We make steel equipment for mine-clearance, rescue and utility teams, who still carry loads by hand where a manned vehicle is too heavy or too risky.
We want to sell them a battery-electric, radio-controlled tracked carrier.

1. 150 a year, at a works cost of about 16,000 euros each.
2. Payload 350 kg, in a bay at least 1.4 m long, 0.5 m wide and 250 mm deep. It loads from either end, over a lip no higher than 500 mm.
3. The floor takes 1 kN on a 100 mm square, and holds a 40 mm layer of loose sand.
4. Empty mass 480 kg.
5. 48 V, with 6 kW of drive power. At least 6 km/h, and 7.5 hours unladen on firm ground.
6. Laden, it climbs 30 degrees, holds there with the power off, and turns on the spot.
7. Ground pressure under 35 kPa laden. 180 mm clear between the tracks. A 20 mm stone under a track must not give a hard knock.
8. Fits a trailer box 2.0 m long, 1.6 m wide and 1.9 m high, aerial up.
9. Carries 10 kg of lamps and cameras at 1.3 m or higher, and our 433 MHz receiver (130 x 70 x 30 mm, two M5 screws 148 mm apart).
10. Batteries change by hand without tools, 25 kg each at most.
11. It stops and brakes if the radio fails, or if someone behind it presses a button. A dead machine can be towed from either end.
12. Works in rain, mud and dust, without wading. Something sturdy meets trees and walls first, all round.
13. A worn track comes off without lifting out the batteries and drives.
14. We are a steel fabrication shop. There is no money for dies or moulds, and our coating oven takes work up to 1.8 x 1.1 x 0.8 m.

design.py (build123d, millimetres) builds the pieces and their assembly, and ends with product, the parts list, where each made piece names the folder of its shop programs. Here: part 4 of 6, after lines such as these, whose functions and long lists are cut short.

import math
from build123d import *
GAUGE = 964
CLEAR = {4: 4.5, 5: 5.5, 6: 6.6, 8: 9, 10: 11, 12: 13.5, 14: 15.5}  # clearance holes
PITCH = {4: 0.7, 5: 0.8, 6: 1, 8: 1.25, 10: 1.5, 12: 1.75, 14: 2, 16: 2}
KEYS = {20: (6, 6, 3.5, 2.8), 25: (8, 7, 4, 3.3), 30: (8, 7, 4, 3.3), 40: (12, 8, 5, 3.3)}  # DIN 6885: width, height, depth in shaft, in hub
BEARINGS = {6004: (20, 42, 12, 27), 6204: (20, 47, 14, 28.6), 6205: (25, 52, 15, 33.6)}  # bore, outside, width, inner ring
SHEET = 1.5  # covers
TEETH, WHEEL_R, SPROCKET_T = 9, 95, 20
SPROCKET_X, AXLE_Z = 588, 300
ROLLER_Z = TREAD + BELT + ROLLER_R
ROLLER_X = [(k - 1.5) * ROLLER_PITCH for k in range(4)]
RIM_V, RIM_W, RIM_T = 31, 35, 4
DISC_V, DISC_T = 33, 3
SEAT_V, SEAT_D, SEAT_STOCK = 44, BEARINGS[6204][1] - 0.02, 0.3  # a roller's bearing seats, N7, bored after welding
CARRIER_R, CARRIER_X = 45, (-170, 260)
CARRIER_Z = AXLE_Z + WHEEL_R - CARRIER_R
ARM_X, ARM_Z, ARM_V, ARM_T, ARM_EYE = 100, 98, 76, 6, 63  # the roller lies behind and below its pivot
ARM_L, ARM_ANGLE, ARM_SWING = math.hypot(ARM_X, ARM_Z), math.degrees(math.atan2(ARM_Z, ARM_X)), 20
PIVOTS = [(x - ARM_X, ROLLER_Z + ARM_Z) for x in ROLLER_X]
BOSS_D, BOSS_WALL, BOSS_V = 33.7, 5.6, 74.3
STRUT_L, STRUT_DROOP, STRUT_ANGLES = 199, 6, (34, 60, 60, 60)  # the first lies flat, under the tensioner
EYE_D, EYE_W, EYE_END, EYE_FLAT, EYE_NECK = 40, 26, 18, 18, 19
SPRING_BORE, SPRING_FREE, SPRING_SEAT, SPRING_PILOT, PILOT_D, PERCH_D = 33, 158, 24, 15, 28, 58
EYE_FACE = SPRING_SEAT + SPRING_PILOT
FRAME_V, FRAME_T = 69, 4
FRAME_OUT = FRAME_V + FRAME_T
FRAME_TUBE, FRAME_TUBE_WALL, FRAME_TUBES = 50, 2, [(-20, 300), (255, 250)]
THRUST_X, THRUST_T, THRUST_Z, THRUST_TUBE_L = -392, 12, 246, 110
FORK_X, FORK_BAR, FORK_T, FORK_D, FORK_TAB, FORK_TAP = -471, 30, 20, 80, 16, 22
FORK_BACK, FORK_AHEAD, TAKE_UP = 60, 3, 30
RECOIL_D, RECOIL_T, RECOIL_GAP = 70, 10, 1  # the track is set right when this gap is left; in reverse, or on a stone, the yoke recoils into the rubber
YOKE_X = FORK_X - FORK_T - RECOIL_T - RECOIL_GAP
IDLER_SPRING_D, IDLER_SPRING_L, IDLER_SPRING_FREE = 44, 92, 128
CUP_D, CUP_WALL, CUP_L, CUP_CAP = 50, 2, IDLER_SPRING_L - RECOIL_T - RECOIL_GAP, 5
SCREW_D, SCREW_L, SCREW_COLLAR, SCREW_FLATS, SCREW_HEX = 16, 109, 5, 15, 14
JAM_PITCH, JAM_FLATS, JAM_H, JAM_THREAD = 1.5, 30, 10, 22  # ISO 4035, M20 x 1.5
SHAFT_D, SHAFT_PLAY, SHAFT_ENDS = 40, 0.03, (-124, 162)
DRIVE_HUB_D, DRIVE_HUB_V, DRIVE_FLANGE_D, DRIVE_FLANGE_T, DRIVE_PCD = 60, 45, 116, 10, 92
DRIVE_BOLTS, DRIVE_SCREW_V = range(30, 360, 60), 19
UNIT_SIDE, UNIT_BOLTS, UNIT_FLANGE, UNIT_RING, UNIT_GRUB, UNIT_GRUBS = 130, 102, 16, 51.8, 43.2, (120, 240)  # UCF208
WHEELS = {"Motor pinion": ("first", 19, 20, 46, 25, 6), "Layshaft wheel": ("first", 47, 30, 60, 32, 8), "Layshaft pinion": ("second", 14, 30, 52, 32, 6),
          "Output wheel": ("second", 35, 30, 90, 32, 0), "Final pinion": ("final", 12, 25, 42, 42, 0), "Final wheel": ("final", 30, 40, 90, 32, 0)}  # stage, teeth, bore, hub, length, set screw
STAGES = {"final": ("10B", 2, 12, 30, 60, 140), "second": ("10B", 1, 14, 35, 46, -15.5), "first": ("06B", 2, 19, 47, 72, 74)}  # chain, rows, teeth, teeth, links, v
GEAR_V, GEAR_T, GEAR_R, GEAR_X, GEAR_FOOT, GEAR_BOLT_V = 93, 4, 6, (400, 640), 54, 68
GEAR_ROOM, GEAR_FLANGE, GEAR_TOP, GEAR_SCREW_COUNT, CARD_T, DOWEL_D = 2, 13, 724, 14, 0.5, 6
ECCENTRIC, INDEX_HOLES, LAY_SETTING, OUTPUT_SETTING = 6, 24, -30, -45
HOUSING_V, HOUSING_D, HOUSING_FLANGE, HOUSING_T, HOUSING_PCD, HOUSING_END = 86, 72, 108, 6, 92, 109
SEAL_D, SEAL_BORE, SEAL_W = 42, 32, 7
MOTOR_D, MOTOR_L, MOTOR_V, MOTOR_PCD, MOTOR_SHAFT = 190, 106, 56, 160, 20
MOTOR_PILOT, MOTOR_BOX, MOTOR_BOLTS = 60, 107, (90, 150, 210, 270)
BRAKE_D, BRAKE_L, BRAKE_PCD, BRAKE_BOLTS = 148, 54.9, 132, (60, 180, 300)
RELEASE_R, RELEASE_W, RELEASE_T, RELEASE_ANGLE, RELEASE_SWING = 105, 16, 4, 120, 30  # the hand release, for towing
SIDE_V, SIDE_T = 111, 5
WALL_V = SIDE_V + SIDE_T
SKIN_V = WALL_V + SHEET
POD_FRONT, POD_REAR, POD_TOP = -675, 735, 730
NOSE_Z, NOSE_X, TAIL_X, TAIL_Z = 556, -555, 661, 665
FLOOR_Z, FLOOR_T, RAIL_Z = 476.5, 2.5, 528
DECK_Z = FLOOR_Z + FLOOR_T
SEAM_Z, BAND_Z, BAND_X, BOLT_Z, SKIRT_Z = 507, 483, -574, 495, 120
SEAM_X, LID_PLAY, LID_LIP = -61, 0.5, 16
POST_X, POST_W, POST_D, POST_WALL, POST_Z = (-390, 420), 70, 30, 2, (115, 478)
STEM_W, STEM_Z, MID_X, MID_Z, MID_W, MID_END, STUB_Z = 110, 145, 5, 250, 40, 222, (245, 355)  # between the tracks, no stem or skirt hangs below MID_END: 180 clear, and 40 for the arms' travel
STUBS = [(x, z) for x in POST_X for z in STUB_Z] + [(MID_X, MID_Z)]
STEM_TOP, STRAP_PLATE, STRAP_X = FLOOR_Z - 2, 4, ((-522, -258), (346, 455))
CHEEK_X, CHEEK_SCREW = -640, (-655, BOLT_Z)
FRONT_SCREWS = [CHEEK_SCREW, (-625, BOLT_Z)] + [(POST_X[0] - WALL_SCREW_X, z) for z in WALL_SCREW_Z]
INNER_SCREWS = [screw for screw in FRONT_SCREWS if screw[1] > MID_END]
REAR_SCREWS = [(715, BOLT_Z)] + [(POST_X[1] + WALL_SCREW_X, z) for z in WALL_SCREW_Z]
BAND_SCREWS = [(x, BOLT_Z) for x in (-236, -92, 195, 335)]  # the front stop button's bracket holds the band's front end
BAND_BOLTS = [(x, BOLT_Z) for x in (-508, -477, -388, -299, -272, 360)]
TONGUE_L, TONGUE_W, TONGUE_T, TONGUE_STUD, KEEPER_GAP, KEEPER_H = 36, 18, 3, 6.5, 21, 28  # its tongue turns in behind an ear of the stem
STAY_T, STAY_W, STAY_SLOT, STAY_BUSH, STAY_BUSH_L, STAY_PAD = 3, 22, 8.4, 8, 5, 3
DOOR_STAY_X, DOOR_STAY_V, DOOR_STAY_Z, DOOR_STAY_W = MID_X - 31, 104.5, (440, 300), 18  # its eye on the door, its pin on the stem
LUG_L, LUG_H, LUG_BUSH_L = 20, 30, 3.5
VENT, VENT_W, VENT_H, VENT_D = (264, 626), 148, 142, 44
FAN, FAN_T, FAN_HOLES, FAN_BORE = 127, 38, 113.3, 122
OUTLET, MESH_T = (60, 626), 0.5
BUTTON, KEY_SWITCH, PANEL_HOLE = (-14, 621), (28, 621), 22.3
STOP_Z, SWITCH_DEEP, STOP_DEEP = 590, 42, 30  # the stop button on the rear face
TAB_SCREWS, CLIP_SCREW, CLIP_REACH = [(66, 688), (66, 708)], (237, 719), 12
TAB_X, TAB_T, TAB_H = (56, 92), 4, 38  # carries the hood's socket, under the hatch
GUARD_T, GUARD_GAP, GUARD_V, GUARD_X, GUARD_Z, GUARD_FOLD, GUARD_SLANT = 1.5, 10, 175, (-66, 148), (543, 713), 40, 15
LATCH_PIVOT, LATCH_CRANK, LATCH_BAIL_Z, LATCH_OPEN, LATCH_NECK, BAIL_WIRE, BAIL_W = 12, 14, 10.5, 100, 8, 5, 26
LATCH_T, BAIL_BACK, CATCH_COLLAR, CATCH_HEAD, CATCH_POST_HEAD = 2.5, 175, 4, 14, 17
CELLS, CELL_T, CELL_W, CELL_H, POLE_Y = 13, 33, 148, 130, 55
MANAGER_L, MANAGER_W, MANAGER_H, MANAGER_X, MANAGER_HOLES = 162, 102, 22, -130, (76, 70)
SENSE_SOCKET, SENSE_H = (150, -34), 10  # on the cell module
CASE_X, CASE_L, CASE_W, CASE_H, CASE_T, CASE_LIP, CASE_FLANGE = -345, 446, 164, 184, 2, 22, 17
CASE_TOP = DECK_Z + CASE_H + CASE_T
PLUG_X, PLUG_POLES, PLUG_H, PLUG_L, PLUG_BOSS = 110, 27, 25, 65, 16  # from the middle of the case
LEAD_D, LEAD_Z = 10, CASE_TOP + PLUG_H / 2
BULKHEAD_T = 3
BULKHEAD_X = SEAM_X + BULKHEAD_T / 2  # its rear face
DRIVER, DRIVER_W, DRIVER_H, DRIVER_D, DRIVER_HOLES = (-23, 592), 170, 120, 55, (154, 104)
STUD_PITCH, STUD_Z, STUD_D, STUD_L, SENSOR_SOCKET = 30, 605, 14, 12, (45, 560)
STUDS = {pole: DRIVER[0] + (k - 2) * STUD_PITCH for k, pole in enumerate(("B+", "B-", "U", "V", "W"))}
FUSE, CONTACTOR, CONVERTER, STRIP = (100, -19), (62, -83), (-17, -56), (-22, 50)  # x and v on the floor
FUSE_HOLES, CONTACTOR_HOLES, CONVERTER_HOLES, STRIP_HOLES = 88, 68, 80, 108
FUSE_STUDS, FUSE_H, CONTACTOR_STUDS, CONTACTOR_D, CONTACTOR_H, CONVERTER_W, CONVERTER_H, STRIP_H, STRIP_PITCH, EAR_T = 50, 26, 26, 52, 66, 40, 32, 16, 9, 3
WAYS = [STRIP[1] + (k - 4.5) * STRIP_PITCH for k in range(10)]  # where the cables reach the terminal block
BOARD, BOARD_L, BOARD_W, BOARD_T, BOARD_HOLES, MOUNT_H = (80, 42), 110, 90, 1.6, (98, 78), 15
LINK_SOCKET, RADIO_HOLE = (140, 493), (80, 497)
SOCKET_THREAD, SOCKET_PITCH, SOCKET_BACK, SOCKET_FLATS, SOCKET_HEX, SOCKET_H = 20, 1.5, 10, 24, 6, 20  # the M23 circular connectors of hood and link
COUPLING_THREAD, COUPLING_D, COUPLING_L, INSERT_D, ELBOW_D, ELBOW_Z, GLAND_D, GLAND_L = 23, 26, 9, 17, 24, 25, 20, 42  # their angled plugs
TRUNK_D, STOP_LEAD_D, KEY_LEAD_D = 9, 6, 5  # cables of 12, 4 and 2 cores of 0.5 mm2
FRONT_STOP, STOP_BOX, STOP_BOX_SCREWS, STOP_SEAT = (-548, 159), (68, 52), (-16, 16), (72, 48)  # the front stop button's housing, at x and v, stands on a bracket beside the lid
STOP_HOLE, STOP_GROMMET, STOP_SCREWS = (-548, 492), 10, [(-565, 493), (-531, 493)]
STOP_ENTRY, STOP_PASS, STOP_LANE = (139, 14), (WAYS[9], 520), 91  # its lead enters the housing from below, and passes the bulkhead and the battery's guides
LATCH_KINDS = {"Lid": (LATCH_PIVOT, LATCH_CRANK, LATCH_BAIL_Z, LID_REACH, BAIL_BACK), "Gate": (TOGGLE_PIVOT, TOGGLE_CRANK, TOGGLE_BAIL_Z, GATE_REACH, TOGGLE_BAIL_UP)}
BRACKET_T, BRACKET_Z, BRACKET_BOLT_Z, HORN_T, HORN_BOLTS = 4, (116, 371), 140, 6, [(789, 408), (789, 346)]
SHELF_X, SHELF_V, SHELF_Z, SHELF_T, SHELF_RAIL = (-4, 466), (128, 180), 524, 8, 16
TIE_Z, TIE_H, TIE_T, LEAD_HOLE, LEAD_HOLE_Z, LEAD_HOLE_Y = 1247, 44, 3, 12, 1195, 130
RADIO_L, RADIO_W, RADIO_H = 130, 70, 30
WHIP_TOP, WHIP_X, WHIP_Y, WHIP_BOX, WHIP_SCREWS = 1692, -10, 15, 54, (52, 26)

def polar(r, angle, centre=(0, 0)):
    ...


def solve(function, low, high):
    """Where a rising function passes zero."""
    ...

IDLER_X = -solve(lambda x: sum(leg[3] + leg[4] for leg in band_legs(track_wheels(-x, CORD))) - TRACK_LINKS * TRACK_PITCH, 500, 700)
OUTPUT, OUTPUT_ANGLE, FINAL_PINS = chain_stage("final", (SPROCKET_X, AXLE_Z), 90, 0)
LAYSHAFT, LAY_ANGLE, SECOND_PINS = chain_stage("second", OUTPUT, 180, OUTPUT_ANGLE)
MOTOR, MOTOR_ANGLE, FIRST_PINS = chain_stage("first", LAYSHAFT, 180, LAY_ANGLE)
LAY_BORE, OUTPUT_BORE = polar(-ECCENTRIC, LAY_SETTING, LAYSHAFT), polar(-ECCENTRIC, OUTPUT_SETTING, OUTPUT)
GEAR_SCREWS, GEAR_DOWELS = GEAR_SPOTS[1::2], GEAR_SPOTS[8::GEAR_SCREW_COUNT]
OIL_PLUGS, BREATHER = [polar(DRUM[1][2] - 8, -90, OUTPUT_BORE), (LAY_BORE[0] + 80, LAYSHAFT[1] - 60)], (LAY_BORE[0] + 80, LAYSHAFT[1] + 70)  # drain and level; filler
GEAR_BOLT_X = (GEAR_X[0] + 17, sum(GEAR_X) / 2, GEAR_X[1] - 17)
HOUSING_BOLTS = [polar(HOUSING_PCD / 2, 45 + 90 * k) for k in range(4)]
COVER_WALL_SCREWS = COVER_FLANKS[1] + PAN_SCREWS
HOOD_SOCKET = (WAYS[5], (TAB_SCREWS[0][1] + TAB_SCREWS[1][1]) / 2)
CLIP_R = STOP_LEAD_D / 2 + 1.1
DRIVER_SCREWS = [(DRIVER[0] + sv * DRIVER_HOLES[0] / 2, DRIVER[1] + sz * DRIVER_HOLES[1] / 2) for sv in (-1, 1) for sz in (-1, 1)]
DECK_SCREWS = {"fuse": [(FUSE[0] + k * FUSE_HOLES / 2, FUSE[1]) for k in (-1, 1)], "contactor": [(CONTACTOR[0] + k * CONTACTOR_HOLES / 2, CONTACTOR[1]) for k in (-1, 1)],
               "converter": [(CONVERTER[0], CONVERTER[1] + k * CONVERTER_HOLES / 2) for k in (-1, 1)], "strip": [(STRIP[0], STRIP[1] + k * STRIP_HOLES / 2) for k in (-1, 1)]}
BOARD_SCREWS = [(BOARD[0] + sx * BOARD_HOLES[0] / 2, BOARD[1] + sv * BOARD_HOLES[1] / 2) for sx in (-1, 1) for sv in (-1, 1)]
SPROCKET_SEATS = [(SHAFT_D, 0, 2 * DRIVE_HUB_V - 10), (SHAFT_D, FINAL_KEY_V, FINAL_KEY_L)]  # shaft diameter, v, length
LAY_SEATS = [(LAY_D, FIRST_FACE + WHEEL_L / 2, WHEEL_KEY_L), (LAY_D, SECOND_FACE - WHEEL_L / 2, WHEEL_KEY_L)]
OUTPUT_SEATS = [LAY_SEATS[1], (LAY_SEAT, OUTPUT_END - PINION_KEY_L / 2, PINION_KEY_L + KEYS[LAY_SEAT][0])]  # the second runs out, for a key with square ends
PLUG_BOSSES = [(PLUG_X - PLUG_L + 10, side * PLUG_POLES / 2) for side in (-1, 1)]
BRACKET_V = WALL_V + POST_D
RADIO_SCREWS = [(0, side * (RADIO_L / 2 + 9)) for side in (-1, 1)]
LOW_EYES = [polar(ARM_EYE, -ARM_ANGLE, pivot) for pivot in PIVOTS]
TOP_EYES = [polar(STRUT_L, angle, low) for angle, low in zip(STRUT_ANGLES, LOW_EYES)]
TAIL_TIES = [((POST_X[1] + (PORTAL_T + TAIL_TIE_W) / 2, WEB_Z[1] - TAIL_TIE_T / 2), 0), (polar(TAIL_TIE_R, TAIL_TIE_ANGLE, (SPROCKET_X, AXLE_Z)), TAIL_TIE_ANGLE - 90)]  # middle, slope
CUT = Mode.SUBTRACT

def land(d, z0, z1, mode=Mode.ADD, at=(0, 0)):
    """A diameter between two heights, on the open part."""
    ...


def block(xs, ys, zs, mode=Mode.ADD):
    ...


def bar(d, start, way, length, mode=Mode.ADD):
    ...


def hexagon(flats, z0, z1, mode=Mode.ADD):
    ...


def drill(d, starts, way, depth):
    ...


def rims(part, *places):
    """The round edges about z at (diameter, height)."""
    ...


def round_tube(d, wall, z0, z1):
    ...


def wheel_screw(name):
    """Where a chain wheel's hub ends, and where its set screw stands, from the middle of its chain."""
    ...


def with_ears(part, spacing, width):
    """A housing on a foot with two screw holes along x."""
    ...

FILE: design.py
def make_motor_controller():
    """Its heat sink lies on x = 0."""
    with BuildPart() as controller:
        with BuildSketch(Plane.YZ):
            RectangleRounded(DRIVER_W, DRIVER_H, 6)
            with GridLocations(*DRIVER_HOLES, 2, 2):
                Circle(CLEAR[5] / 2, mode=CUT)
        extrude(amount=8)
        with BuildSketch(Plane.YZ):
            RectangleRounded(DRIVER_W - 30, DRIVER_H, 8)
        extrude(amount=DRIVER_D)
        for v in STUDS.values():
            bar(STUD_D, (DRIVER_D, v - DRIVER[0], STUD_Z - DRIVER[1]), (1, 0, 0), STUD_L)
        for side in (-1, 1):
            block((DRIVER_D, DRIVER_D + 8), (side * (SENSOR_SOCKET[0] - 12), side * (SENSOR_SOCKET[0] + 12)), (SENSOR_SOCKET[1] - DRIVER[1] - 6, SENSOR_SOCKET[1] - DRIVER[1] + 6))
    return controller.part


def make_fuse():
    with BuildPart() as holder:
        block((-36, 36), (-14, 14), (0, FUSE_H - 10))
        block((-14, 14), (-9, 9), (0, FUSE_H))
        for side in (-1, 1):
            land(STUD_D, 0, FUSE_H, at=(side * FUSE_STUDS / 2, 0))
    return with_ears(holder.part, FUSE_HOLES, 28)


def make_contactor():
    with BuildPart() as can:
        land(CONTACTOR_D, 0, CONTACTOR_H - 10)
        for side in (-1, 1):
            land(STUD_D, 0, CONTACTOR_H, at=(side * CONTACTOR_STUDS / 2, 0))
    return with_ears(can.part, CONTACTOR_HOLES, 24)


def make_converter():
    with BuildPart() as case:
        block((-33, 33), (-CONVERTER_W / 2, CONVERTER_W / 2), (0, CONVERTER_H))
    return with_ears(case.part, CONVERTER_HOLES, CONVERTER_W)


def make_terminal_strip():
    with BuildPart() as strip:
        block((-48, 48), (-14, 14), (0, STRIP_H))
        with Locations((0, 0, STRIP_H)):
            with GridLocations(4, 0, 23, 1):
                Box(0.4, 28, 2, mode=CUT)
    return with_ears(strip.part, STRIP_HOLES, 20)


def make_stud_boot():
    """The stud ends on z = 0."""
    with BuildPart() as boot:
        land(STUD_D + 3, -9, 2)
        land(LEAD_D + 3, 2, 4)
        land(STUD_D - 0.4, -9, 0, CUT)
        land(LEAD_D + 0.6, 0, 4, CUT)
    return boot.part


def make_cable_clip():
    with BuildPart() as clip:
        block((-6, CLIP_REACH), (-5, 5), (0, 1))
        bar(2 * CLIP_R, (CLIP_REACH, -5, CLIP_R), (0, 1, 0), 10)
        bar(2 * CLIP_R - 2, (CLIP_REACH, -5, CLIP_R), (0, 1, 0), 10, CUT)
        land(CLEAR[5], 0, 1, CUT)
    return clip.part


def make_board_mount():
    with BuildPart() as mount:
        land(15, 0, MOUNT_H)
        land(4, -6, 0)
        land(4, MOUNT_H - 6, MOUNT_H, CUT)
    return mount.part


def make_fan():
    with BuildPart() as fan:
        with BuildSketch():
            RectangleRounded(FAN, FAN, 6)
            Circle(FAN_BORE / 2, mode=CUT)
            with GridLocations(FAN_HOLES, FAN_HOLES, 2, 2):
                Circle(CLEAR[4] / 2, mode=CUT)
        extrude(amount=FAN_T)
        land(50, 0, FAN_T - 2)
        with PolarLocations(FAN_BORE / 4 + 1, 4):
            Box(FAN_BORE / 2, 7, 3, align=(Align.CENTER, Align.CENTER, Align.MIN))
        with Locations((0, 0, FAN_T / 2)):
            with PolarLocations(40, 7):
                Box(36, 30, 1.5, rotation=(50, 0, 0))
    return fan.part


def fan_mat(t):
    with BuildPart() as mat:
        with BuildSketch():
            RectangleRounded(FAN, FAN, 6)
            with GridLocations(FAN_HOLES, FAN_HOLES, 2, 2):
                Circle(CLEAR[4] / 2, mode=CUT)
        extrude(amount=t)
    return mat.part


def make_air_filter():
    return fan_mat(VENT_D - SHEET - FAN_T)


def make_outlet_mesh():
    return fan_mat(MESH_T)


def switch_head(*lands):
    """A head for a 22 mm panel hole; the panel's face lies on z = 0."""
    with BuildPart() as head:
        land(22, -14, 0)
        for d, z0, z1 in lands:
            land(d, z0, z1)
        chamfer(rims(head, (lands[-1][0], lands[-1][2])), 1)
    return head.part


def make_start_button():
    return switch_head((29, 0, 6), (22, 6, 9))


def make_key_switch():
    with BuildPart() as switch:
        add(switch_head((27, 0, 4), (21, 4, 9)))
        block((-1, 1), (-4, 4), (3, 9), CUT)
    return switch.part


def make_stop_button():
    return switch_head((29, 0, 10), (18, 10, 20), (40, 20, 32))


def make_contact_block(deep):
    with BuildPart() as contacts:
        land(30, 0, 16)
        block((-15, 15), (-15, 15), (16, deep))
        land(22, 0, 15, CUT)
    return contacts.part


def make_stop_housing():
    """Its back lies on z = 0, and x points away from the pod."""
    side, high = STOP_BOX
    with BuildPart() as housing:
        with BuildSketch():
            RectangleRounded(side, side, 6)
        extrude(amount=high)
        land(22, high - 16, high, CUT)
        land(STOP_ENTRY[1], 0, 16, CUT, (STOP_ENTRY[0] - FRONT_STOP[1], 0))
        drill(5, [(0, y, 0) for y in STOP_BOX_SCREWS], (0, 0, 1), 9)
    return housing.part


def make_link_socket():
    with BuildPart() as socket:
        land(SOCKET_THREAD, -SOCKET_BACK, 0)
        hexagon(SOCKET_FLATS, 0, SOCKET_HEX)
        land(COUPLING_THREAD, SOCKET_HEX, SOCKET_H)
        land(INSERT_D + 0.2, SOCKET_H - COUPLING_L - 1, SOCKET_H, CUT)
    return socket.part


def make_link_plug():
    """The socket's mouth lies on z = 0, and the lead leaves toward +x."""
    with BuildPart() as plug:
        land(COUPLING_D, -COUPLING_L, COUPLING_L)
        land(COUPLING_THREAD, -COUPLING_L, 0, CUT)
        land(INSERT_D, -COUPLING_L, 0)
        land(ELBOW_D, COUPLING_L, ELBOW_Z + ELBOW_D / 2)
        bar(GLAND_D, (0, 0, ELBOW_Z), (1, 0, 0), GLAND_L)
    return plug.part


def make_grommet(hole, bore, panel):
    with BuildPart() as grommet:
        land(hole, 0, panel)
        land(hole + 1, -2, 0)
        land(hole + 3, panel, panel + 2)
        if bore:
            land(bore, -2, panel + 2, CUT)
    return grommet.part


def make_guard_spacer():
    return round_tube(10, 2.35, 0, GUARD_GAP)


def make_stay_bush():
    return round_tube(STAY_BUSH, 1.35, 0, STAY_BUSH_L)


def make_lug_bush():
    return round_tube(STAY_BUSH, 1.35, 0, LUG_BUSH_L)


def make_rail_plug():
    with BuildPart() as plug:
        land(SHELF_RAIL, 0, 3)
        fillet(rims(plug, (SHELF_RAIL, 3)), 1.5)
        land(SHELF_RAIL - 4, -11, 0)
        land(SHELF_RAIL - 6.4, -11, 0, CUT)
    return plug.part


def make_radio():
    with BuildPart() as case:
        with BuildSketch():
            RectangleRounded(RADIO_L, RADIO_W, 5)
        extrude(amount=RADIO_H)
    return with_ears(case.part, 2 * RADIO_SCREWS[1][1], 30)


def make_whip_mount():
    """Its back lies on y = 0."""
    with BuildPart() as mount:
        with BuildSketch(Plane.XZ):
            RectangleRounded(WHIP_SCREWS[0] + 12, TIE_H, 4)
        extrude(amount=9)
        with BuildSketch(Plane.XZ):
            with Locations((WHIP_X, 0)):
                RectangleRounded(36, WHIP_BOX, 6)
        extrude(amount=2 * WHIP_Y)
        drill(5, [(sx * WHIP_SCREWS[0] / 2, 0, sz * WHIP_SCREWS[1] / 2) for sx in (-1, 1) for sz in (-1, 1)], (0, -1, 0), 9)
        land(16, WHIP_BOX / 2, WHIP_BOX / 2 + 10, at=(WHIP_X, -WHIP_Y))
    return mount.part


def make_whip():
    with BuildPart() as whip:
        land(20, 0, 18)
        land(16, 0, 11, CUT)
        land(13, 18, 40)
        land(7, 40, 62)
        land(3, 62, WHIP_TOP - TIE_Z - WHIP_BOX / 2)
        land(5, WHIP_TOP - TIE_Z - WHIP_BOX / 2 - 8, WHIP_TOP - TIE_Z - WHIP_BOX / 2)
    return whip.part


# ---------------------------------------------------------------- how copies are placed and put together

UP, DOWN, FORWARD, BACK, LEFT, RIGHT = (0, 0, 1), (0, 0, -1), (-1, 0, 0), (1, 0, 0), (0, -1, 0), (0, 1, 0)
PLACES, BODIES, JOINS, JOINTS, STOPS, LOOPS, COUPLES, SPRINGS, DRIVES, CABLES, BAILS = {}, {"frame": []}, [], [], [], [], [], [], [], [], {}


def stand(origin, z_dir=UP, x_dir=None):
    return Plane(origin, x_dir=x_dir, z_dir=z_dir).location


def times(way, factor):
    return tuple(factor * c for c in way)


def place(piece, location, body="frame", **joins):
    """One more copy of a piece; joins name their kind and the copies that it is joined to."""
    PLACES.setdefault(piece, []).append(location)
    copy = f"{piece}-{len(PLACES[piece])}"
    BODIES.setdefault(body, []).append(copy)
    JOINS.extend([copy, other, how] for how, others in joins.items() for other in ([others] if isinstance(others, str) else others))
    return copy


def copies(piece, part):
    return [location * part for location in PLACES[piece]]


def joint(name, on, at, axis=LEFT, kind="hinge", **more):
    JOINTS.append({"name": name, "type": kind, "on": on, "moves": name, "at": list(at), "axis": list(axis), **more})
    return name


class Bench:
    """A sub-assembly and the steps that build it."""

    def __init__(self, name, body="frame"):
        self.name, self.body, self.steps = name, body, []

    def step(self, names, way, travel, **more):
        self.steps.append({"put": list(names), **({"from": list(way), "travel": travel} if self.steps and not more else more)})

    def put(self, piece, locations, way=UP, travel=100, body=None, **joins):
        """Fits one copy, or a list of copies that come the same way."""
        many = isinstance(locations, list)
        names = [place(piece, location, body or self.body, **joins) for location in (locations if many else [locations])]
        self.step(names, way, travel)
        return names if many else names[0]

    def screw(self, piece, seats, way, travel=None, body=None):
        """Screws, or nuts, whose faces bear at the seats."""
        return self.put(piece, [stand(seat, way, BACK if abs(way[0]) < 1 else RIGHT) for seat in seats], way, travel or int(piece.split("x")[-1]) + 4, body)

    def nuts(self, d, sheet, seats, way):
        """Weld nuts on the back of a thin sheet."""
        self.put(f"Weld nut M{d}", [stand(seat, way, BACK if abs(way[0]) < 1 else UP) for seat in seats], way, 10, weld=sheet)

    def service_screws(self, piece, seats, way, name):
        """Screws that are taken out in service; returns the joint values at which they are out."""
        d, length = map(int, piece.split(" M")[-1].split("x"))
        turns = 360 * math.ceil((length + 1) / PITCH[d])
        names = [joint(f"{name} {k + 1}", "frame", seat, way, "screw", pitch=PITCH[d], range=[0, turns], comes_out=True) for k, seat in enumerate(seats)]
        for seat, body in zip(seats, names):
            self.screw(piece, [seat], way, body=body)
        return dict.fromkeys(names, turns)

    def bearing(self, number, location, way, travel, bodies, **seats):
        """bodies carry its inner and its outer ring; seats name the ring that is pressed, and what it is pressed into."""
        rings = [place(f"Bearing {number} {ring} ring", location, body, press=seats.get(ring, [])) for ring, body in zip(("inner", "outer"), bodies)]
        self.step(rings, way, travel)

    def fit(self, other, way=UP, travel=100, **more):
        self.steps.append({"group": other.name, "steps": other.steps})
        self.step(["@" + other.name], way, travel, **more)


class Module:
    """The frame of one drive module."""

    def __init__(self, sign):
        self.sign, self.name = sign, "left" if sign < 0 else "right"
        self.unit_rings, self.frees_door, self.rail, self.shaft = [], {}, None, None

    def at(self, x, v, z):
        return x, self.sign * (GAUGE / 2 + v), z

    def way(self, v):
        return 0, self.sign * v, 0

    def flat(self, v, xz=(0, 0), angle=0):
        return Location(self.at(xz[0], v, xz[1]), (0, -angle, 0))

    def axle(self, xz, v=0, facing=1, angle=0):
        x, z = polar(1, angle)
        return stand(self.at(xz[0], v, xz[1]), self.way(facing), (x, 0, z))

    def seats(self, spots, v):
        return [self.at(x, v, z) for x, z in spots]

    def hand(self, side=1):
        return "right" if self.sign * side > 0 else "left"

    def hinge(self, name, on, xz, **more):
        return joint(f"{self.name} {name}", on, self.at(xz[0], 0, xz[1]), **more)


SIDES = (1, -1)


def cable(d, corners, finish="black rubber"):
    """A lead along straight runs. A corner is bent to the radius that follows its place, or to a little over three diameters."""
    points, radii = [Vector(c[:3]) for c in corners], [c[3] if len(c) > 3 else 3.3 * d for c in corners]
    ways = [(b - a).normalized() for a, b in zip(points, points[1:])]
    through = [(points[0], ways[0])]
    for point, radius, before, after in zip(points[1:], radii[1:], ways, ways[1:]):
        reach = radius * math.tan(math.radians(before.get_angle(after)) / 2)
        through += [(point - before * reach, before), (point + after * reach, after)]
    through.append((points[-1], ways[-1]))
    CABLES.append({"d": d, "finish": finish, "through": [["frame", [round(c, 2) for c in point], [round(c, 4) for c in way]] for point, way in through]})


# ---------------------------------------------------------------- running gear

def twin_wheel(m, kind, xz, body, carrier):
    """A roller or an idler on its axle; returns its bench and one rim."""
    bench = Bench(body, body)
    hub = bench.put("Roller hub", m.axle(xz))
    for side in SIDES:
        disc = bench.put(f"{kind} disc", m.axle(xz, side * DISC_V, side), m.way(side), 50, weld=hub)
        rim = bench.put(f"{kind} rim", m.axle(xz, side * RIM_V, side), m.way(side), 50, weld=disc)
    for side in SIDES:
        bench.bearing(6204, m.axle(xz, side * SEAT_V, side), m.way(side), 70, (carrier, body), outer=hub)
        if side > 0:
            bench.put("Roller axle", m.axle(xz, 0, -1), m.way(-1), 180, carrier)
    for side in SIDES:
        bench.put("Axle collar", m.axle(xz, side * (SEAT_V + BEARINGS[6204][2]), side), m.way(side), 55, carrier)
    return bench, rim


def frame_pin(m, gear, xz):
    gear.put("Frame pin", m.axle(xz), m.way(1), 200)
    gear.put("Circlip", m.axle(xz, -FRAME_OUT - 0.25, -1), m.way(-1), 15)


def suspension(m, gear, k, plate):
    pivot, low, top, centre = PIVOTS[k], LOW_EYES[k], TOP_EYES[k], (ROLLER_X[k], ROLLER_Z)
    down = ((low[0] - top[0]) / STRUT_L, 0, (low[1] - top[1]) / STRUT_L)
    up, across = times(down, -1), (-down[2], 0, down[0])
    from_top = lambda s: tuple(Vector(m.at(top[0], 0, top[1])) + Vector(down) * s)
    stroke = lambda swing: STRUT_L - math.dist(polar(ARM_EYE, swing - ARM_ANGLE, pivot), top)
    droop = solve(lambda swing: stroke(swing) + STRUT_DROOP, -ARM_SWING, 0)
    arm = m.hinge(f"arm {k + 1}", "frame", pivot, range=[droop, ARM_SWING], holds_by="load")  # the ground pushes it against its spring
    roller, absorber = m.hinge(f"roller {k + 1}", arm, centre), m.hinge(f"absorber {k + 1}", "frame", top, range=[-4, 4])
    rod = joint(f"{m.name} rod {k + 1}", absorber, from_top(STRUT_L), up, "slide", range=[-STRUT_DROOP, stroke(ARM_SWING)])
    LOOPS.append({"between": [rod, arm], "at": list(from_top(STRUT_L)), "axis": list(LEFT)})

    # Eyes and spring are held together in a press while the damper's tube is screwed into the upper eye, with threadlocker.
    strut = Bench(absorber, rod)
    eye = strut.put("Absorber eye", stand(from_top(STRUT_L), up, across))
    strut.put("Eye bush", m.axle(low, -12.5), m.way(1), 35, press=eye)
    barrel, shank = place("Damper tube", stand(from_top(EYE_FACE), down), absorber), place("Damper rod", stand(from_top(STRUT_L - EYE_FACE), up), rod)
    strut.put("Bump stop", stand(from_top(STRUT_L - EYE_FACE), up), up, 20, press=shank)
    strut.step([barrel, shank], up, 40)
    spring = strut.put("Absorber spring" if 0 < k < len(PIVOTS) - 1 else "End spring", stand(from_top(SPRING_SEAT), down), up, 160, absorber)
    eye = strut.put("Absorber eye", stand(from_top(0), down, across), up, 30, absorber, press=spring)
    strut.put("Eye bush", m.axle(top, -12.5), m.way(1), 35, absorber, press=eye)
    SPRINGS.append({"copy": spring, "from": [absorber, list(from_top(SPRING_SEAT))], "to": [rod, list(from_top(STRUT_L - SPRING_SEAT))]})
    gear.fit(strut, down, 240)
    frame_pin(m, gear, top)
    gear.put("Arm pin", [m.axle(xz, 0, -1) for xz in (low, pivot)], m.way(1), 200, arm)
    wheel, rim = twin_wheel(m, "Roller", centre, roller, arm)
    gear.fit(wheel, DOWN, 100)
    for side in SIDES:
        half = Bench(f"{arm} half {side}", arm)
        sleeve = half.put("Arm sleeve", m.axle(low, 0, side), m.way(-side), 20, weld=half.put("Arm plate", m.flat(side * (ARM_V + ARM_T / 2), pivot, -ARM_ANGLE)))
        gear.fit(half, m.way(side), 100)
        gear.screw("Lock nut M14", m.seats((pivot, low, centre), side * (ARM_V + ARM_T)), m.way(side), 40, arm)  # nuts and shoulders bear on bare steel
    STOPS.extend([{"joint": arm, "at": droop, "between": [shank, barrel]}, {"joint": arm, "at": ARM_SWING, "between": [sleeve, plate]}])
    return roller, rim


def tensioner(m, gear, tube):
    centre, lead = (IDLER_X, AXLE_Z), PITCH[SCREW_D] / 360
    on_axis = lambda x: m.at(x, 0, AXLE_Z)
    jam_x, spring_x, yoke_back = THRUST_X + THRUST_T + THRUST_TUBE_L, FORK_X - FORK_T / 2, YOKE_X + FORK_T / 2
    setter, turn, lock, fork = (f"{m.name} {name}" for name in ("fork bar", "tension screw", "jam nut", "fork"))
    push = Bench(turn, turn)
    screw = push.put("Tension screw", stand(on_axis(THRUST_X), FORWARD, UP))
    slide = push.put("Fork bar", Pos(on_axis(FORK_X)), FORWARD, 60, setter)
    gear.fit(push, FORWARD, 420)
    nut = gear.put("Jam nut", stand(on_axis(jam_x), BACK, UP), BACK, 35, lock)
    spring = gear.put("Idler spring", stand(on_axis(spring_x), FORWARD), FORWARD, 180, setter)
    cup = Bench(fork, fork)
    yoke = cup.put("Fork yoke", Pos(on_axis(YOKE_X)))
    sleeve = cup.put("Spring cup", stand(on_axis(yoke_back), FORWARD), FORWARD, 30, weld=yoke)
    cup.put("Cup cap", stand(on_axis(yoke_back - CUP_L), FORWARD), FORWARD, 10, weld=sleeve)
    pad = cup.put("Recoil pad", stand(on_axis(yoke_back), BACK), BACK, 10, glue=yoke)
    gear.fit(cup, FORWARD, 180)
    idler = f"{m.name} idler"
    wheel, rim = twin_wheel(m, "Idler", centre, idler, fork)
    gear.fit(wheel, FORWARD, 140)
    for side in SIDES:
        cheek = gear.put("Fork cheek", m.flat(side * (ARM_V + ARM_T / 2), centre), m.way(side), 50, fork)
        gear.screw("Lock nut M14", m.seats([centre], side * (ARM_V + ARM_T)), m.way(side), 40, fork)
        gear.screw("Flange bolt M10x25", m.seats([(YOKE_X, AXLE_Z)], side * (ARM_V + ARM_T)), m.way(side), body=fork)
    joint(setter, "frame", on_axis(FORK_X), FORWARD, "slide", range=[-FORK_BACK, FORK_AHEAD])  # the screw has 17 more for a stretched track
    joint(turn, "frame", on_axis(THRUST_X), FORWARD, range=[-FORK_AHEAD / lead, FORK_BACK / lead], after={lock: 180}, holds_by=[nut, tube])
    joint(lock, turn, on_axis(jam_x), BACK, "screw", pitch=JAM_PITCH, range=[0, 360 * math.ceil(JAM_THREAD / JAM_PITCH)], comes_out=True)
    joint(fork, setter, on_axis(YOKE_X), FORWARD, "slide", range=[-RECOIL_GAP, TAKE_UP], after={lock: 180, turn: TAKE_UP / lead})
    m.hinge("idler", fork, centre)
    COUPLES.append({"follows": setter, "drive": turn, "ratio": -lead, "between": [slide, screw]})
    SPRINGS.append({"copy": spring, "from": [setter, list(on_axis(spring_x))], "to": [fork, list(on_axis(spring_x - IDLER_SPRING_L))]})
    STOPS.extend([{"joint": fork, "at": -RECOIL_GAP, "between": [pad, slide]}, {"joint": fork, "at": TAKE_UP, "between": [cheek, slide]}])
    return idler, rim


def key_in(m, bench, xz, seat, angle, body=None):
    d, v, length = seat
    x, z = polar(1, angle)
    bench.put(f"Parallel key {KEYS[d][0]}x{KEYS[d][1]}x{length}", m.axle(xz, v, 1, angle) * Pos(d / 2 - KEYS[d][2], 0, 0), (x, 0, z), 15, body)


def set_screw(m, bench, xz, v, d, size, angle, body=None):
    """Its tip bears on the key."""
    length, (x, z) = {6: 6, 8: 10}[size], polar(1, angle)
    top = polar(d / 2 - KEYS[d][2] + KEYS[d][1] + length, angle, xz)
    bench.put(f"Set screw M{size}x{length}", stand(m.at(top[0], v, top[1]), (x, 0, z)), (x, 0, z), 22, body)


def chain_wheel(m, bench, name, xz, angle, facing, side, travel, body=None, **joins):
    """Slides a wheel on from one side, with its hub facing one way, and locks it."""
    stage, _, bore, _, _, size = WHEELS[name]
    v = STAGES[stage][5]
    wheel = bench.put(name, m.axle(xz, v, facing, angle), m.way(side), travel, body, **joins)
    if size:
        set_screw(m, bench, xz, v + facing * wheel_screw(name)[1], bore, size, angle, body)
    return wheel

def running_gear(m):
    """The track frame with all that runs in the track."""
    gear, centre = Bench(f"{m.name} module"), (SPROCKET_X, AXLE_Z)
    plates = [gear.put("Frame plate", m.flat(-FRAME_V - FRAME_T / 2))]
    ties = gear.put("Frame tube", [m.axle(xz) for xz in FRAME_TUBES], m.way(1), 50, weld=plates)
    thrust = gear.put("Thrust plate", m.flat(0, (THRUST_X, 0)), m.way(1), 150, weld=plates)
    tube = gear.put("Thrust tube", stand(m.at(THRUST_X + THRUST_T, 0, AXLE_Z), BACK), BACK, 20, weld=thrust)
    ties += [thrust, gear.put("Portal web", m.flat(0, (POST_X[1], 0)), m.way(1), 150, weld=plates)]
    ties += gear.put("Tail tie", [m.flat(0, xz, slope) for xz, slope in TAIL_TIES], m.way(1), 50, weld=plates)
    pins = TOP_EYES + [(x, CARRIER_Z) for x in CARRIER_X]  # the spacers are welded in pairs on mandrels
    gear.put("Spacer", [m.axle(xz, 0, -1) for xz in pins], m.way(1), 20, weld=plates)
    outer = Bench(f"{m.name} outer plate")
    plates.append(outer.put("Frame plate", m.flat(FRAME_V + FRAME_T / 2), weld=ties))
    outer.put("Spacer", [m.axle(xz) for xz in pins], m.way(-1), 20, weld=plates[1])
    gear.fit(outer, m.way(1), 70)
    bosses = gear.put("Pivot boss", [m.axle(xz) for xz in PIVOTS], m.way(1), 160, weld=plates)
    for side, plate in zip(SIDES, plates[::-1]):
        gear.put("Stub", [m.axle(xz, side * FRAME_OUT, side) for xz in STUBS], m.way(side), 20, weld=plate)
    for side in SIDES:
        for boss, xz in zip(bosses, PIVOTS):
            gear.put("Pivot bush", m.axle(xz, side * BOSS_V, side), m.way(side), 30, press=boss)
    followers = [suspension(m, gear, k, plates[0]) for k in range(len(PIVOTS))] + [tensioner(m, gear, tube)]

    for k, x in enumerate(CARRIER_X):
        carrier = m.hinge(f"carrier {k + 1}", "frame", (x, CARRIER_Z))
        bench = Bench(carrier, carrier)
        roller = bench.put("Carrier roller", m.axle((x, CARRIER_Z)))
        for side in SIDES:
            bench.bearing(6004, m.axle((x, CARRIER_Z), side * (EYE_W / 2 - BEARINGS[6004][2]), side), m.way(side), 25, ("frame", carrier), outer=roller)
        gear.fit(bench, UP, 100)
        frame_pin(m, gear, (x, CARRIER_Z))
        followers.append((carrier, roller))

    drive = m.hinge("track", "frame", centre)
    shaft = Bench(drive, drive)
    m.shaft = shaft.put("Sprocket shaft", m.axle(centre))
    key_in(m, shaft, centre, SPROCKET_SEATS[0], 0)
    shaft.put("Sprocket hub", m.axle(centre), m.way(1), 210)
    sprocket = shaft.put("Drive sprocket", m.axle(centre, 0, -m.sign), m.way(1), 190)
    shaft.screw("Flange bolt M10x30", m.seats([polar(DRIVE_PCD / 2, a, centre) for a in DRIVE_BOLTS], SPROCKET_T / 2), m.way(1))
    set_screw(m, shaft, centre, DRIVE_SCREW_V, SHAFT_D, 8, 0)
    gear.fit(shaft, BACK, 220)
    grub_top = (SHAFT_D - SHAFT_PLAY) / 2 + 6
    corners = [(SPROCKET_X + sx * UNIT_BOLTS / 2, AXLE_Z + sz * UNIT_BOLTS / 2) for sx in SIDES for sz in SIDES]
    for side in SIDES:
        unit = m.axle(centre, side * FRAME_OUT, side)
        m.unit_rings.append(place("Bearing unit ring", unit, drive))
        gear.step([place("Bearing unit housing", unit), m.unit_rings[-1]], m.way(side), 110)
        for x, z in (polar(1, a) for a in UNIT_GRUBS):
            gear.put("Set screw M8x6", stand(m.at(SPROCKET_X + x * grub_top, side * (FRAME_OUT + UNIT_GRUB), AXLE_Z + z * grub_top), (x, 0, z)), (x, 0, z), 20, drive)
        for up in SIDES:
            bolts = [place("Hex bolt M14x40", m.axle(xz, side * FRAME_V, -side)) for xz in corners if up * (xz[1] - AXLE_Z) > 0]
            gear.step(bolts, UP, 0, path=[m.way(-41 * side), (0, 0, up * 110)])
        gear.screw("Lock nut M14", m.seats(corners, side * (FRAME_OUT + UNIT_FLANGE)), m.way(side), 30)

    track = place("Track", m.flat(0))
    gear.step([track], UP, 0, in_place="wound")  # hooked over the sprocket and levered over the drawn-back idler
    COUPLES.extend({"follows": body, "drive": drive, "between": [rim, sprocket], "belt": track} for body, rim in followers)
    return gear, drive


# ---------------------------------------------------------------- chain gear, electrics and covers of a pod

def chain_on(m, bench, name, stage, xz, follows, drive, pinion, wheel):
    chain = place(name, stand(m.at(xz[0], STAGES[stage][5], xz[1]), LEFT, BACK))
    bench.step([chain], UP, 0, in_place="wound")  # closed by its connecting link
    COUPLES.append({"follows": follows, "drive": drive, "between": [pinion, wheel], "belt": chain})


def gear_side_nuts(m, bench, plate, side):
    bench.nuts(6, plate, m.seats([(x + dx, z + dz) for x, z in (LAY_BORE, OUTPUT_BORE) for dx, dz in HOUSING_BOLTS], side * GEAR_V), m.way(-side))
    bench.nuts(8, plate, [m.at(x, side * GEAR_BOLT_V, DECK_Z + GEAR_T) for x in GEAR_BOLT_X], UP)


def gear_housings(m, unit, side):
    face = GEAR_V + GEAR_T
    for shaft, bore, setting in ((LAYSHAFT, LAY_BORE, LAY_SETTING), (OUTPUT, OUTPUT_BORE, OUTPUT_SETTING)):
        unit.put("Housing gasket", m.axle(bore, side * face, side), m.way(side), 70)
        housing = unit.put("Bearing housing", m.axle(bore, side * HOUSING_V, side, setting), m.way(side), 90)
        unit.screw("Flange bolt M6x16", m.seats([(bore[0] + dx, bore[1] + dz) for dx, dz in HOUSING_BOLTS], side * (face + CARD_T + HOUSING_T)), m.way(side))
        unit.put("Shaft seal" if side > 0 and shaft == OUTPUT else "End cap", m.axle(shaft, side * (HOUSING_END - SEAL_W), side), m.way(side), 60, press=housing)


def gear_shafts(m, layshaft, output):
    """Both shafts with the second chain round them; returns their bench and the first chain's wheel."""
    lay, out = Bench(layshaft, layshaft), Bench(output, output)
    shafts = [lay.put("Layshaft", m.axle(LAYSHAFT, angle=LAY_ANGLE)), out.put("Output shaft", m.axle(OUTPUT, angle=OUTPUT_ANGLE))]
    for seat in LAY_SEATS:
        key_in(m, lay, LAYSHAFT, seat, LAY_ANGLE)
    key_in(m, out, OUTPUT, OUTPUT_SEATS[0], OUTPUT_ANGLE)
    first_wheel = chain_wheel(m, lay, "Layshaft wheel", LAYSHAFT, LAY_ANGLE, -1, 1, 70)
    pinion = chain_wheel(m, lay, "Layshaft pinion", LAYSHAFT, LAY_ANGLE, 1, -1, 130)
    wheel = chain_wheel(m, out, "Output wheel", OUTPUT, OUTPUT_ANGLE, 1, -1, 130, clamp=shafts[1])
    for bench, shaft, xz in zip((lay, out), shafts, (LAYSHAFT, OUTPUT)):
        for side in SIDES:
            bench.bearing(6205, m.axle(xz, side * HOUSING_V, side), m.way(side), 90, (bench.body, "frame"), inner=shaft)
    lay.fit(out, BACK, 100)
    chain_on(m, lay, "Second chain", "second", OUTPUT, layshaft, output, pinion, wheel)
    return lay, first_wheel


def chain_gear(m, pod, drive):
    """The first two chains run in a closed case with 0.9 l of oil, up to its level plug; returns the output shaft's body."""
    output, layshaft, motor = (m.hinge(name, "frame", xz) for name, xz in (("output shaft", OUTPUT), ("layshaft", LAYSHAFT), ("motor", MOTOR)))
    unit, joint_v = Bench(f"{m.name} gear unit"), GEAR_V - CARD_T
    wall = unit.put(f"Gear plate {m.hand(-1)}", m.flat(0))  # the case is welded with its cover dowelled on and mandrels through the bores
    gear_side_nuts(m, unit, wall, -1)
    for piece, v in (("Gear drum", (MOTOR_V - GEAR_V) / 2), ("Motor plate", MOTOR_V + GEAR_T / 2), ("Gear rim", (MOTOR_V + joint_v) / 2), ("Gear flange", joint_v - GEAR_T / 2)):
        wall = unit.put(piece, m.flat(v), m.way(1), 50, weld=wall)
    unit.put("Dowel", [m.axle(xz, joint_v - GEAR_T) for xz in GEAR_DOWELS], m.way(1), 10, press=wall)
    gear_housings(m, unit, -1)
    shafts, first_wheel = gear_shafts(m, layshaft, output)
    unit.fit(shafts, m.way(1), 220)
    pair = [place("Motor stator", m.axle(MOTOR, MOTOR_V)), place("Motor rotor", m.axle(MOTOR, MOTOR_V, 1, MOTOR_ANGLE), motor)]
    unit.step(pair, m.way(-1), 90)
    unit.screw("Flange bolt M8x16", m.seats([polar(MOTOR_PCD / 2, a, MOTOR) for a in MOTOR_BOLTS], MOTOR_V + GEAR_T), m.way(1))
    first_pinion = chain_wheel(m, unit, "Motor pinion", MOTOR, MOTOR_ANGLE, 1, 1, 40, motor)
    chain_on(m, unit, "First chain", "first", LAYSHAFT, motor, layshaft, first_pinion, first_wheel)
    unit.put("Gear gasket", m.flat(joint_v + CARD_T / 2), m.way(1), 70)
    cover = Bench(f"{m.name} gear cover")
    gear_side_nuts(m, cover, cover.put(f"Gear cover {m.hand()}", m.flat(0)), 1)
    unit.fit(cover, m.way(1), 110)
    unit.screw("Flange bolt M5x10", m.seats(GEAR_SCREWS, GEAR_V + GEAR_T), m.way(1))
    gear_housings(m, unit, 1)
    unit.put("Seal sleeve", m.axle(OUTPUT), m.way(1), 60, output)
    for piece, spots in (("Oil plug", OIL_PLUGS), ("Breather", [BREATHER])):
        unit.screw(piece, m.seats(spots, GEAR_V + GEAR_T), m.way(1), 12)

    release, on_motor = f"{m.name} brake release", lambda angle: m.axle(MOTOR, MOTOR_V - MOTOR_L, -1, angle)
    brake = [place("Brake lever", on_motor(RELEASE_ANGLE + RELEASE_SWING / 2), release), place("Brake body", on_motor(RELEASE_ANGLE))]
    unit.step(brake + [place("Brake disc", on_motor(MOTOR_ANGLE), motor)], m.way(-1), 45)
    unit.screw("Cap screw M6x65", m.seats([polar(BRAKE_PCD / 2, RELEASE_ANGLE + a, MOTOR) for a in BRAKE_BOLTS], MOTOR_V - MOTOR_L - BRAKE_L), m.way(-1))
    m.hinge("brake release", "frame", MOTOR, axis=RIGHT, range=[0, RELEASE_SWING], holds_by=brake)
    STOPS.extend({"joint": release, "at": at, "between": brake} for at in (0, RELEASE_SWING))
    pod.fit(unit, UP, 260)
    pod.screw("Flange bolt M8x16", [m.at(x, side * GEAR_BOLT_V, FLOOR_Z) for x in GEAR_BOLT_X for side in SIDES], DOWN)
    DRIVES.append({"joint": drive, "by": pair, "rated": 140, "peak": 420, "speed": 1075, "brake": True})
    return output


def electrics(m, pod):
    pod.put("Lead grommet", [stand(m.at(BULKHEAD_X - BULKHEAD_T, *spot), BACK) for spot in [(side * PLUG_POLES / 2, LEAD_Z) for side in SIDES] + [STOP_PASS]], BACK, 20)
    for name, spot, along in (("Converter", CONVERTER, RIGHT), ("Terminal strip", STRIP, RIGHT), ("Fuse", FUSE, BACK), ("Contactor", CONTACTOR, BACK)):
        pod.put(name, stand(m.at(*spot, DECK_Z), UP, along), UP, 260)
        pod.screw("Button screw M5x10", [m.at(x, v, DECK_Z + EAR_T) for x, v in DECK_SCREWS[name.split()[-1].lower()]], UP, 260)
        if name == "Terminal strip":
            pod.put("Motor controller", Pos(m.at(BULKHEAD_X, *DRIVER)), BACK, 30)
            pod.screw("Cap screw M5x16", [m.at(BULKHEAD_X + 8, v, z) for v, z in DRIVER_SCREWS], BACK, 80)
    for name, studs, way in (("Fuse", [(FUSE[0] + side * FUSE_STUDS / 2, FUSE[1], DECK_Z + FUSE_H) for side in SIDES], UP),
                             ("Contactor", [(CONTACTOR[0] + side * CONTACTOR_STUDS / 2, CONTACTOR[1], DECK_Z + CONTACTOR_H) for side in SIDES], UP),
                             ("Motor controller", [(BULKHEAD_X + DRIVER_D + STUD_L, v, STUD_Z) for v in STUDS.values()], BACK)):
        pod.put("Stud boot", [stand(m.at(*stud), way) for stud in studs], way, 15, press=f"{name}-{len(PLACES[name])}")
    pod.put("Link socket", m.axle(LINK_SOCKET, -WALL_V, -1), m.way(-1), 15)
    if m.sign < 0:
        # The pod is ventilated and drained, not watertight: the board is varnished, and stands clear of floor and walls.
        pod.put("Board mount", [Pos(m.at(x, v, DECK_Z)) for x, v in BOARD_SCREWS], UP, 15)
        pod.put("Control board", Pos(m.at(*BOARD, DECK_Z + MOUNT_H)), UP, 60)
        pod.screw("Button screw M4x6", [m.at(x, v, DECK_Z + MOUNT_H + BOARD_T) for x, v in BOARD_SCREWS], UP)


def pack_wiring(m):
    run = lambda d, *corners, **more: cable(d, [(CASE_X + x, m.sign * GAUGE / 2 + y, CASE_TOP - deep) for x, y, deep in corners], **more)
    manager_x, pole_x, cells = MANAGER_X + MANAGER_L / 2, (CELLS - 1) / 2 * CELL_T, CASE_H - CELL_H
    for (x, y), finish in zip(PLUG_BOSSES, ("black rubber", "red rubber")):
        run(LEAD_D, (x, y, 6), (x, y, 40), (x - 44, y, 40), (x - 90, y, 16), (manager_x, y, 16), finish=finish)
    run(LEAD_D, (pole_x, POLE_Y, cells - 4), (pole_x, POLE_Y, 16), (pole_x - 68, 35, 16), (manager_x, 35, 16), finish="red rubber")
    run(LEAD_D, (-pole_x, -POLE_Y, cells - 4), (15 - pole_x, 15 - POLE_Y, CASE_T + MANAGER_H))
    x, y = SENSE_SOCKET
    run(6, (x, y, cells - SENSE_H / 2), (20, y, cells - SENSE_H / 2), (-25, y, 16), (manager_x, y, 16))


def wiring(m):
    run = lambda d, *corners, **more: cable(d, [(*m.at(*c[:3]), *c[3:]) for c in corners], **more)
    stud_x, strip_x, strip_z = BULKHEAD_X + DRIVER_D + STUD_L, STRIP[0], DECK_Z + STRIP_H
    plus, minus, plug_x = m.sign * PLUG_POLES / 2, -m.sign * PLUG_POLES / 2, CASE_X + PLUG_X + PLUG_L  # both packs are alike
    fuse_in, fuse_out, fuse_z = FUSE[0] + FUSE_STUDS / 2, FUSE[0] - FUSE_STUDS / 2, DECK_Z + FUSE_H
    can_in, can_out, can_z = CONTACTOR[0] + CONTACTOR_STUDS / 2, CONTACTOR[0] - CONTACTOR_STUDS / 2, DECK_Z + CONTACTOR_H
    box_x, converter_z, lane_z, tight = MOTOR[0] - MOTOR_BOX, DECK_Z + CONVERTER_H, DECK_Z + 40, 3.15 * LEAD_D
    rise = lambda way, z: [(strip_x, WAYS[way], strip_z), (strip_x, WAYS[way], z)]
    run(LEAD_D, (plug_x, plus, LEAD_Z), (fuse_in - 85, plus, LEAD_Z), (fuse_in, -42, LEAD_Z), (fuse_in, -42, STUD_Z - 15), (fuse_in, FUSE[1], STUD_Z - 65), (fuse_in, FUSE[1], fuse_z), finish="red rubber")
    run(LEAD_D, (fuse_out, FUSE[1], fuse_z), (fuse_out, FUSE[1], can_z + 36, tight), (can_in, CONTACTOR[1], can_z + 36, tight), (can_in, CONTACTOR[1], can_z), finish="red rubber")
    run(LEAD_D, (can_out, CONTACTOR[1], can_z), (can_out, CONTACTOR[1], STUD_Z), (stud_x, STUDS["B+"], STUD_Z), finish="red rubber")
    run(LEAD_D, (plug_x, minus, LEAD_Z), (stud_x + 38, minus, LEAD_Z), (stud_x + 38, STUDS["B-"], STUD_Z), (stud_x, STUDS["B-"], STUD_Z))
    for phase in "UVW":
        v = STUDS[phase]
        run(LEAD_D, (stud_x, v, STUD_Z), (stud_x + 25, v, STUD_Z), (stud_x + 70, v, MOTOR[1] + 24), (box_x - 20, v, MOTOR[1] + 4), (box_x, v, MOTOR[1] + 4), finish="orange rubber")
    hall_v, supply_v = DRIVER[0] + SENSOR_SOCKET[0], DRIVER[0] - SENSOR_SOCKET[0]
    run(5, (stud_x - 4, hall_v, SENSOR_SOCKET[1]), (60, hall_v, SENSOR_SOCKET[1]), (box_x - 22, hall_v, MOTOR[1] - 8), (box_x, hall_v, MOTOR[1] - 8))
    run(3, *rise(8, lane_z + 26), (FUSE[0], WAYS[8], lane_z + 26), (*FUSE, lane_z + 26), (*FUSE, fuse_z), finish="red rubber")  # the fuse's tap
    run(4, (strip_x, -35, converter_z), (strip_x, -35, lane_z + 7), *rise(0, lane_z + 7)[::-1])  # the keyed 48 V to the converter, and its 24 V back
    run(4, (CONVERTER[0] + CONVERTER_W / 2, supply_v, strip_z), (22, supply_v, strip_z), (22, supply_v, SENSOR_SOCKET[1]), (stud_x - 4, supply_v, SENSOR_SOCKET[1]))  # on to the controller's key input, and B- back
    run(6, *rise(1, DRIVER[1] - DRIVER_H / 2))  # the controller's signals and coil outputs
    run(4, *rise(2, lane_z), (12, WAYS[2], lane_z), (12, CONTACTOR[1], lane_z), (CONTACTOR[0] - CONTACTOR_D / 2, CONTACTOR[1], lane_z))
    if m.sign < 0:
        for way in (3, 4):
            run(5, *rise(way, lane_z + 4), (BOARD[0] - BOARD_L / 2 + 10, WAYS[way], lane_z + 4), (BOARD[0] - BOARD_L / 2 + 10, WAYS[way], DECK_Z + MOUNT_H + BOARD_T))
    gland_x, gland_v, gland_z = TAB_X[1] + SOCKET_H + ELBOW_Z, HOOD_SOCKET[0] - GLAND_L, HOOD_SOCKET[1]
    loop_v = gland_v - 4 * TRUNK_D
    run(TRUNK_D, *rise(5, gland_z), (TAB_X[0], loop_v, gland_z), (gland_x, loop_v, gland_z), (gland_x, gland_v, gland_z))  # to the hood's plug
    brake_v = MOTOR_V - MOTOR_L - BRAKE_L + 8
    run(4, *rise(6, LEAD_Z + 18), (strip_x, brake_v, LEAD_Z + 18), (box_x - 10, brake_v, LEAD_Z + 18), (box_x - 10, brake_v, MOTOR[1]), (MOTOR[0] - BRAKE_D / 2, brake_v, MOTOR[1]))
    run(STOP_LEAD_D, *rise(9, STOP_PASS[1]), (SEAM_X - 34, *STOP_PASS), (SEAM_X - 69, STOP_LANE, STOP_HOLE[1]), (STOP_HOLE[0], STOP_LANE, STOP_HOLE[1]),
        (STOP_HOLE[0], STOP_ENTRY[0], STOP_HOLE[1]), (STOP_HOLE[0], STOP_ENTRY[0], SEAM_Z + 9))  # to the front stop button
    run(TRUNK_D, *rise(7, lane_z + 9), (LINK_SOCKET[0], WAYS[7], lane_z + 9), (LINK_SOCKET[0], -50, lane_z + 9), (LINK_SOCKET[0], -88, LINK_SOCKET[1]), (LINK_SOCKET[0], SOCKET_BACK - WALL_V, LINK_SOCKET[1]))


def hood_wiring(m):
    """From the back of the hood's socket to the key, the start button, the stop button and the fan."""
    def run(d, dv, dz, x, *corners):
        cable(d, [m.at(along, HOOD_SOCKET[0] + dv, HOOD_SOCKET[1] + dz) for along in (TAB_X[1] - SOCKET_BACK, x)] + [m.at(*c) for c in corners])

    switch_v, stop_x, clip_z, lane_v = WALL_V - SWITCH_DEEP + 8, POD_REAR - STOP_DEEP + 5, CLIP_SCREW[1] - CLIP_REACH, SIDE_V - 4
    for d, dv, (x, z) in ((KEY_LEAD_D, 3.5, KEY_SWITCH), (3, -3.5, BUTTON)):
        run(d, dv, -3.5, x + 20, (x, switch_v, z + 45), (x, switch_v, z + 15))
    run(STOP_LEAD_D, -3.5, 3.5, 40, (40, lane_v, 722), (130, lane_v, 722), *[(CLIP_SCREW[0] + dx, WALL_V - CLIP_R, clip_z) for dx in (-40, 40)], (350, lane_v, clip_z), (TAIL_X - 15, lane_v, clip_z),
        (stop_x, lane_v, TAIL_Z - 10), (stop_x, 0, TAIL_Z - 10), (stop_x, 0, STOP_Z + 15))
    run(3, 3.5, 3.5, 66, (66, lane_v - 4, VENT[1] + 45), (VENT[0], lane_v - 4, VENT[1] + 45), (VENT[0], SKIN_V, VENT[1] + 45))


def hinge_on(bench, location, body, way, travel):
    halves = [place("Hinge leaf", location), place("Hinge flap", location, body)]
    bench.step(halves, way, travel)
    return halves[1]


def latch(bench, name, kind, location, screw, screws):
    """A pull-action toggle latch; returns the joint values at which it is open."""
    point = lambda x, y, z: tuple((location * Pos(x, y, z)).position)
    toward = Vector(point(1, 0, 0)) - Vector(point(0, 0, 0))
    axis = tuple(Vector(UP).cross(toward))
    lever, bail = f"{name} lever", f"{name} bail"
    pivot, crank, low, reach, lifted = LATCH_KINDS[kind]
    rise = pivot - low + polar(crank, LATCH_OPEN)[1] - polar(pivot - low, LATCH_OPEN)[0]
    BAILS[name] = (LATCH_OPEN - math.degrees(math.asin(rise / (crank + reach))), lifted)  # with the lever open: lying at its catch, and lifted off
    parts = [place(f"{kind} latch base", location), place(f"{kind} latch lever", location, lever), place(f"{kind} latch bail", location * Pos(-crank, 0, low), bail)]
    joint(lever, "frame", point(0, 0, pivot), axis, range=[0, LATCH_OPEN], after={bail: lifted}, holds_by="hand")  # shut, the bail's pull holds it past centre
    joint(bail, lever, point(-crank, 0, low), times(axis, -1), slack=True)
    bench.step(parts, UP, 0, path=[tuple(toward * 4), (0, 0, 40)])
    bench.screw(screw, [point(x, y, LATCH_T) for x, y in screws], UP)
    return {lever: LATCH_OPEN, bail: lifted}


def stay_lug(m, bench, z, carrier):
    bench.put("Stay lug", stand(m.at(DOOR_STAY_X, DOOR_STAY_V, z), BACK, m.way(1)), m.way(-1), 20, weld=carrier)


def posts(m, module):
    """Each post comes off with its stem. With both away the track slides off outward, and the pod stays on its inner stems."""
    for x, end in zip(POST_X, ("Front", "Rear")):
        bench = Bench(f"{m.name} post {x}")
        post = bench.put("Post", stand(m.at(x, WALL_V + POST_D / 2, 0), UP, m.way(1)))
        bench.put("Post sleeve", [m.axle((x, z), WALL_V) for z in STUB_Z], m.way(1), 40, weld=post)
        bench.step([place("Weld nut M10", m.axle((x, BRACKET_BOLT_Z), BRACKET_V - POST_WALL, -1), weld=post)], UP, 0, path=[m.way(-2), (0, 0, -50)])
        stem = bench.put(f"{end} stem", m.flat(WALL_V - SIDE_T / 2), m.way(-1), 20, weld=post)
        bench.put(f"{end} strap", m.flat(SKIN_V + STRAP_PLATE / 2), UP, 20, weld=post)
        if end == "Rear":
            stay_lug(m, bench, DOOR_STAY_Z[1], stem)
        module.fit(bench, m.way(1), 70)
    module.screw("Black bolt M8x20", m.seats(BAND_BOLTS, SKIN_V + STRAP_PLATE), m.way(1))
    module.screw("Low cap screw M12x20", m.seats([(MID_X, MID_Z)], WALL_V), m.way(1))


def walls(m, module):
    module.put("Inner wall", m.flat(SHEET / 2 - SKIN_V), m.way(-1), 30)
    band = module.put("Band", m.flat(SKIN_V - SHEET / 2), m.way(1), 20)
    module.screw("Flange bolt M5x8", m.seats(BAND_SCREWS, SKIN_V), m.way(1))
    posts(m, module)
    module.put(f"Front wall {m.hand()}", m.flat(SKIN_V), m.way(1), 30)
    for side in SIDES:
        module.put("Nose cheek", m.flat(side * (SKIN_V + SHEET / 2)), m.way(side), 20)
        module.screw("Black screw M5x8", m.seats([CHEEK_SCREW], side * (SKIN_V + SHEET)), m.way(side))
        module.screw("Flange bolt M5x8", m.seats((FRONT_SCREWS if side > 0 else INNER_SCREWS)[1:], side * SKIN_V), m.way(side))
    rear = Bench(f"{m.name} rear wall")
    rear.nuts(5, rear.put("Rear wall", m.flat(SKIN_V - SHEET / 2)), m.seats(COVER_WALL_SCREWS, WALL_V), m.way(-1))
    module.fit(rear, m.way(1), 70)
    module.screw("Flange bolt M5x8", m.seats(REAR_SCREWS, SKIN_V), m.way(1))
    module.put("Radio grommet" if m.sign < 0 else "Blind grommet", m.axle(RADIO_HOLE, SIDE_V), m.way(1), 20)
    return band


def door_latch(m, bench, name, xz, angle):
    """A quarter-turn latch whose tongue will point along the angle; returns the joint value at which it is open."""
    parts = [place("Door latch body", m.axle(xz, SKIN_V, 1, -90), bench.body), place("Door latch wing", m.axle(xz, SKIN_V), name)]
    joint(name, bench.body, m.at(xz[0], SKIN_V, xz[1]), LEFT if angle == 0 else RIGHT, range=[0, 90], holds_by=parts)
    bench.step(parts, m.way(1), 20)
    bench.put("Door latch nut", m.axle(xz, WALL_V, -1, 90), m.way(-1), 15)
    return {name: 90}


def latch_tongue(m, module, name, xz, angle):
    """It is fitted from under the hung door, behind the stem's ear."""
    for piece, off in (("Door latch tongue", 0), ("Thin nut M6", TONGUE_T)):
        module.step([place(piece, m.axle(xz, SIDE_V - off, -1, angle), name)], UP, 0, path=[m.way(off - TONGUE_STUD - 0.2), (0, 0, -85), m.way(40)])
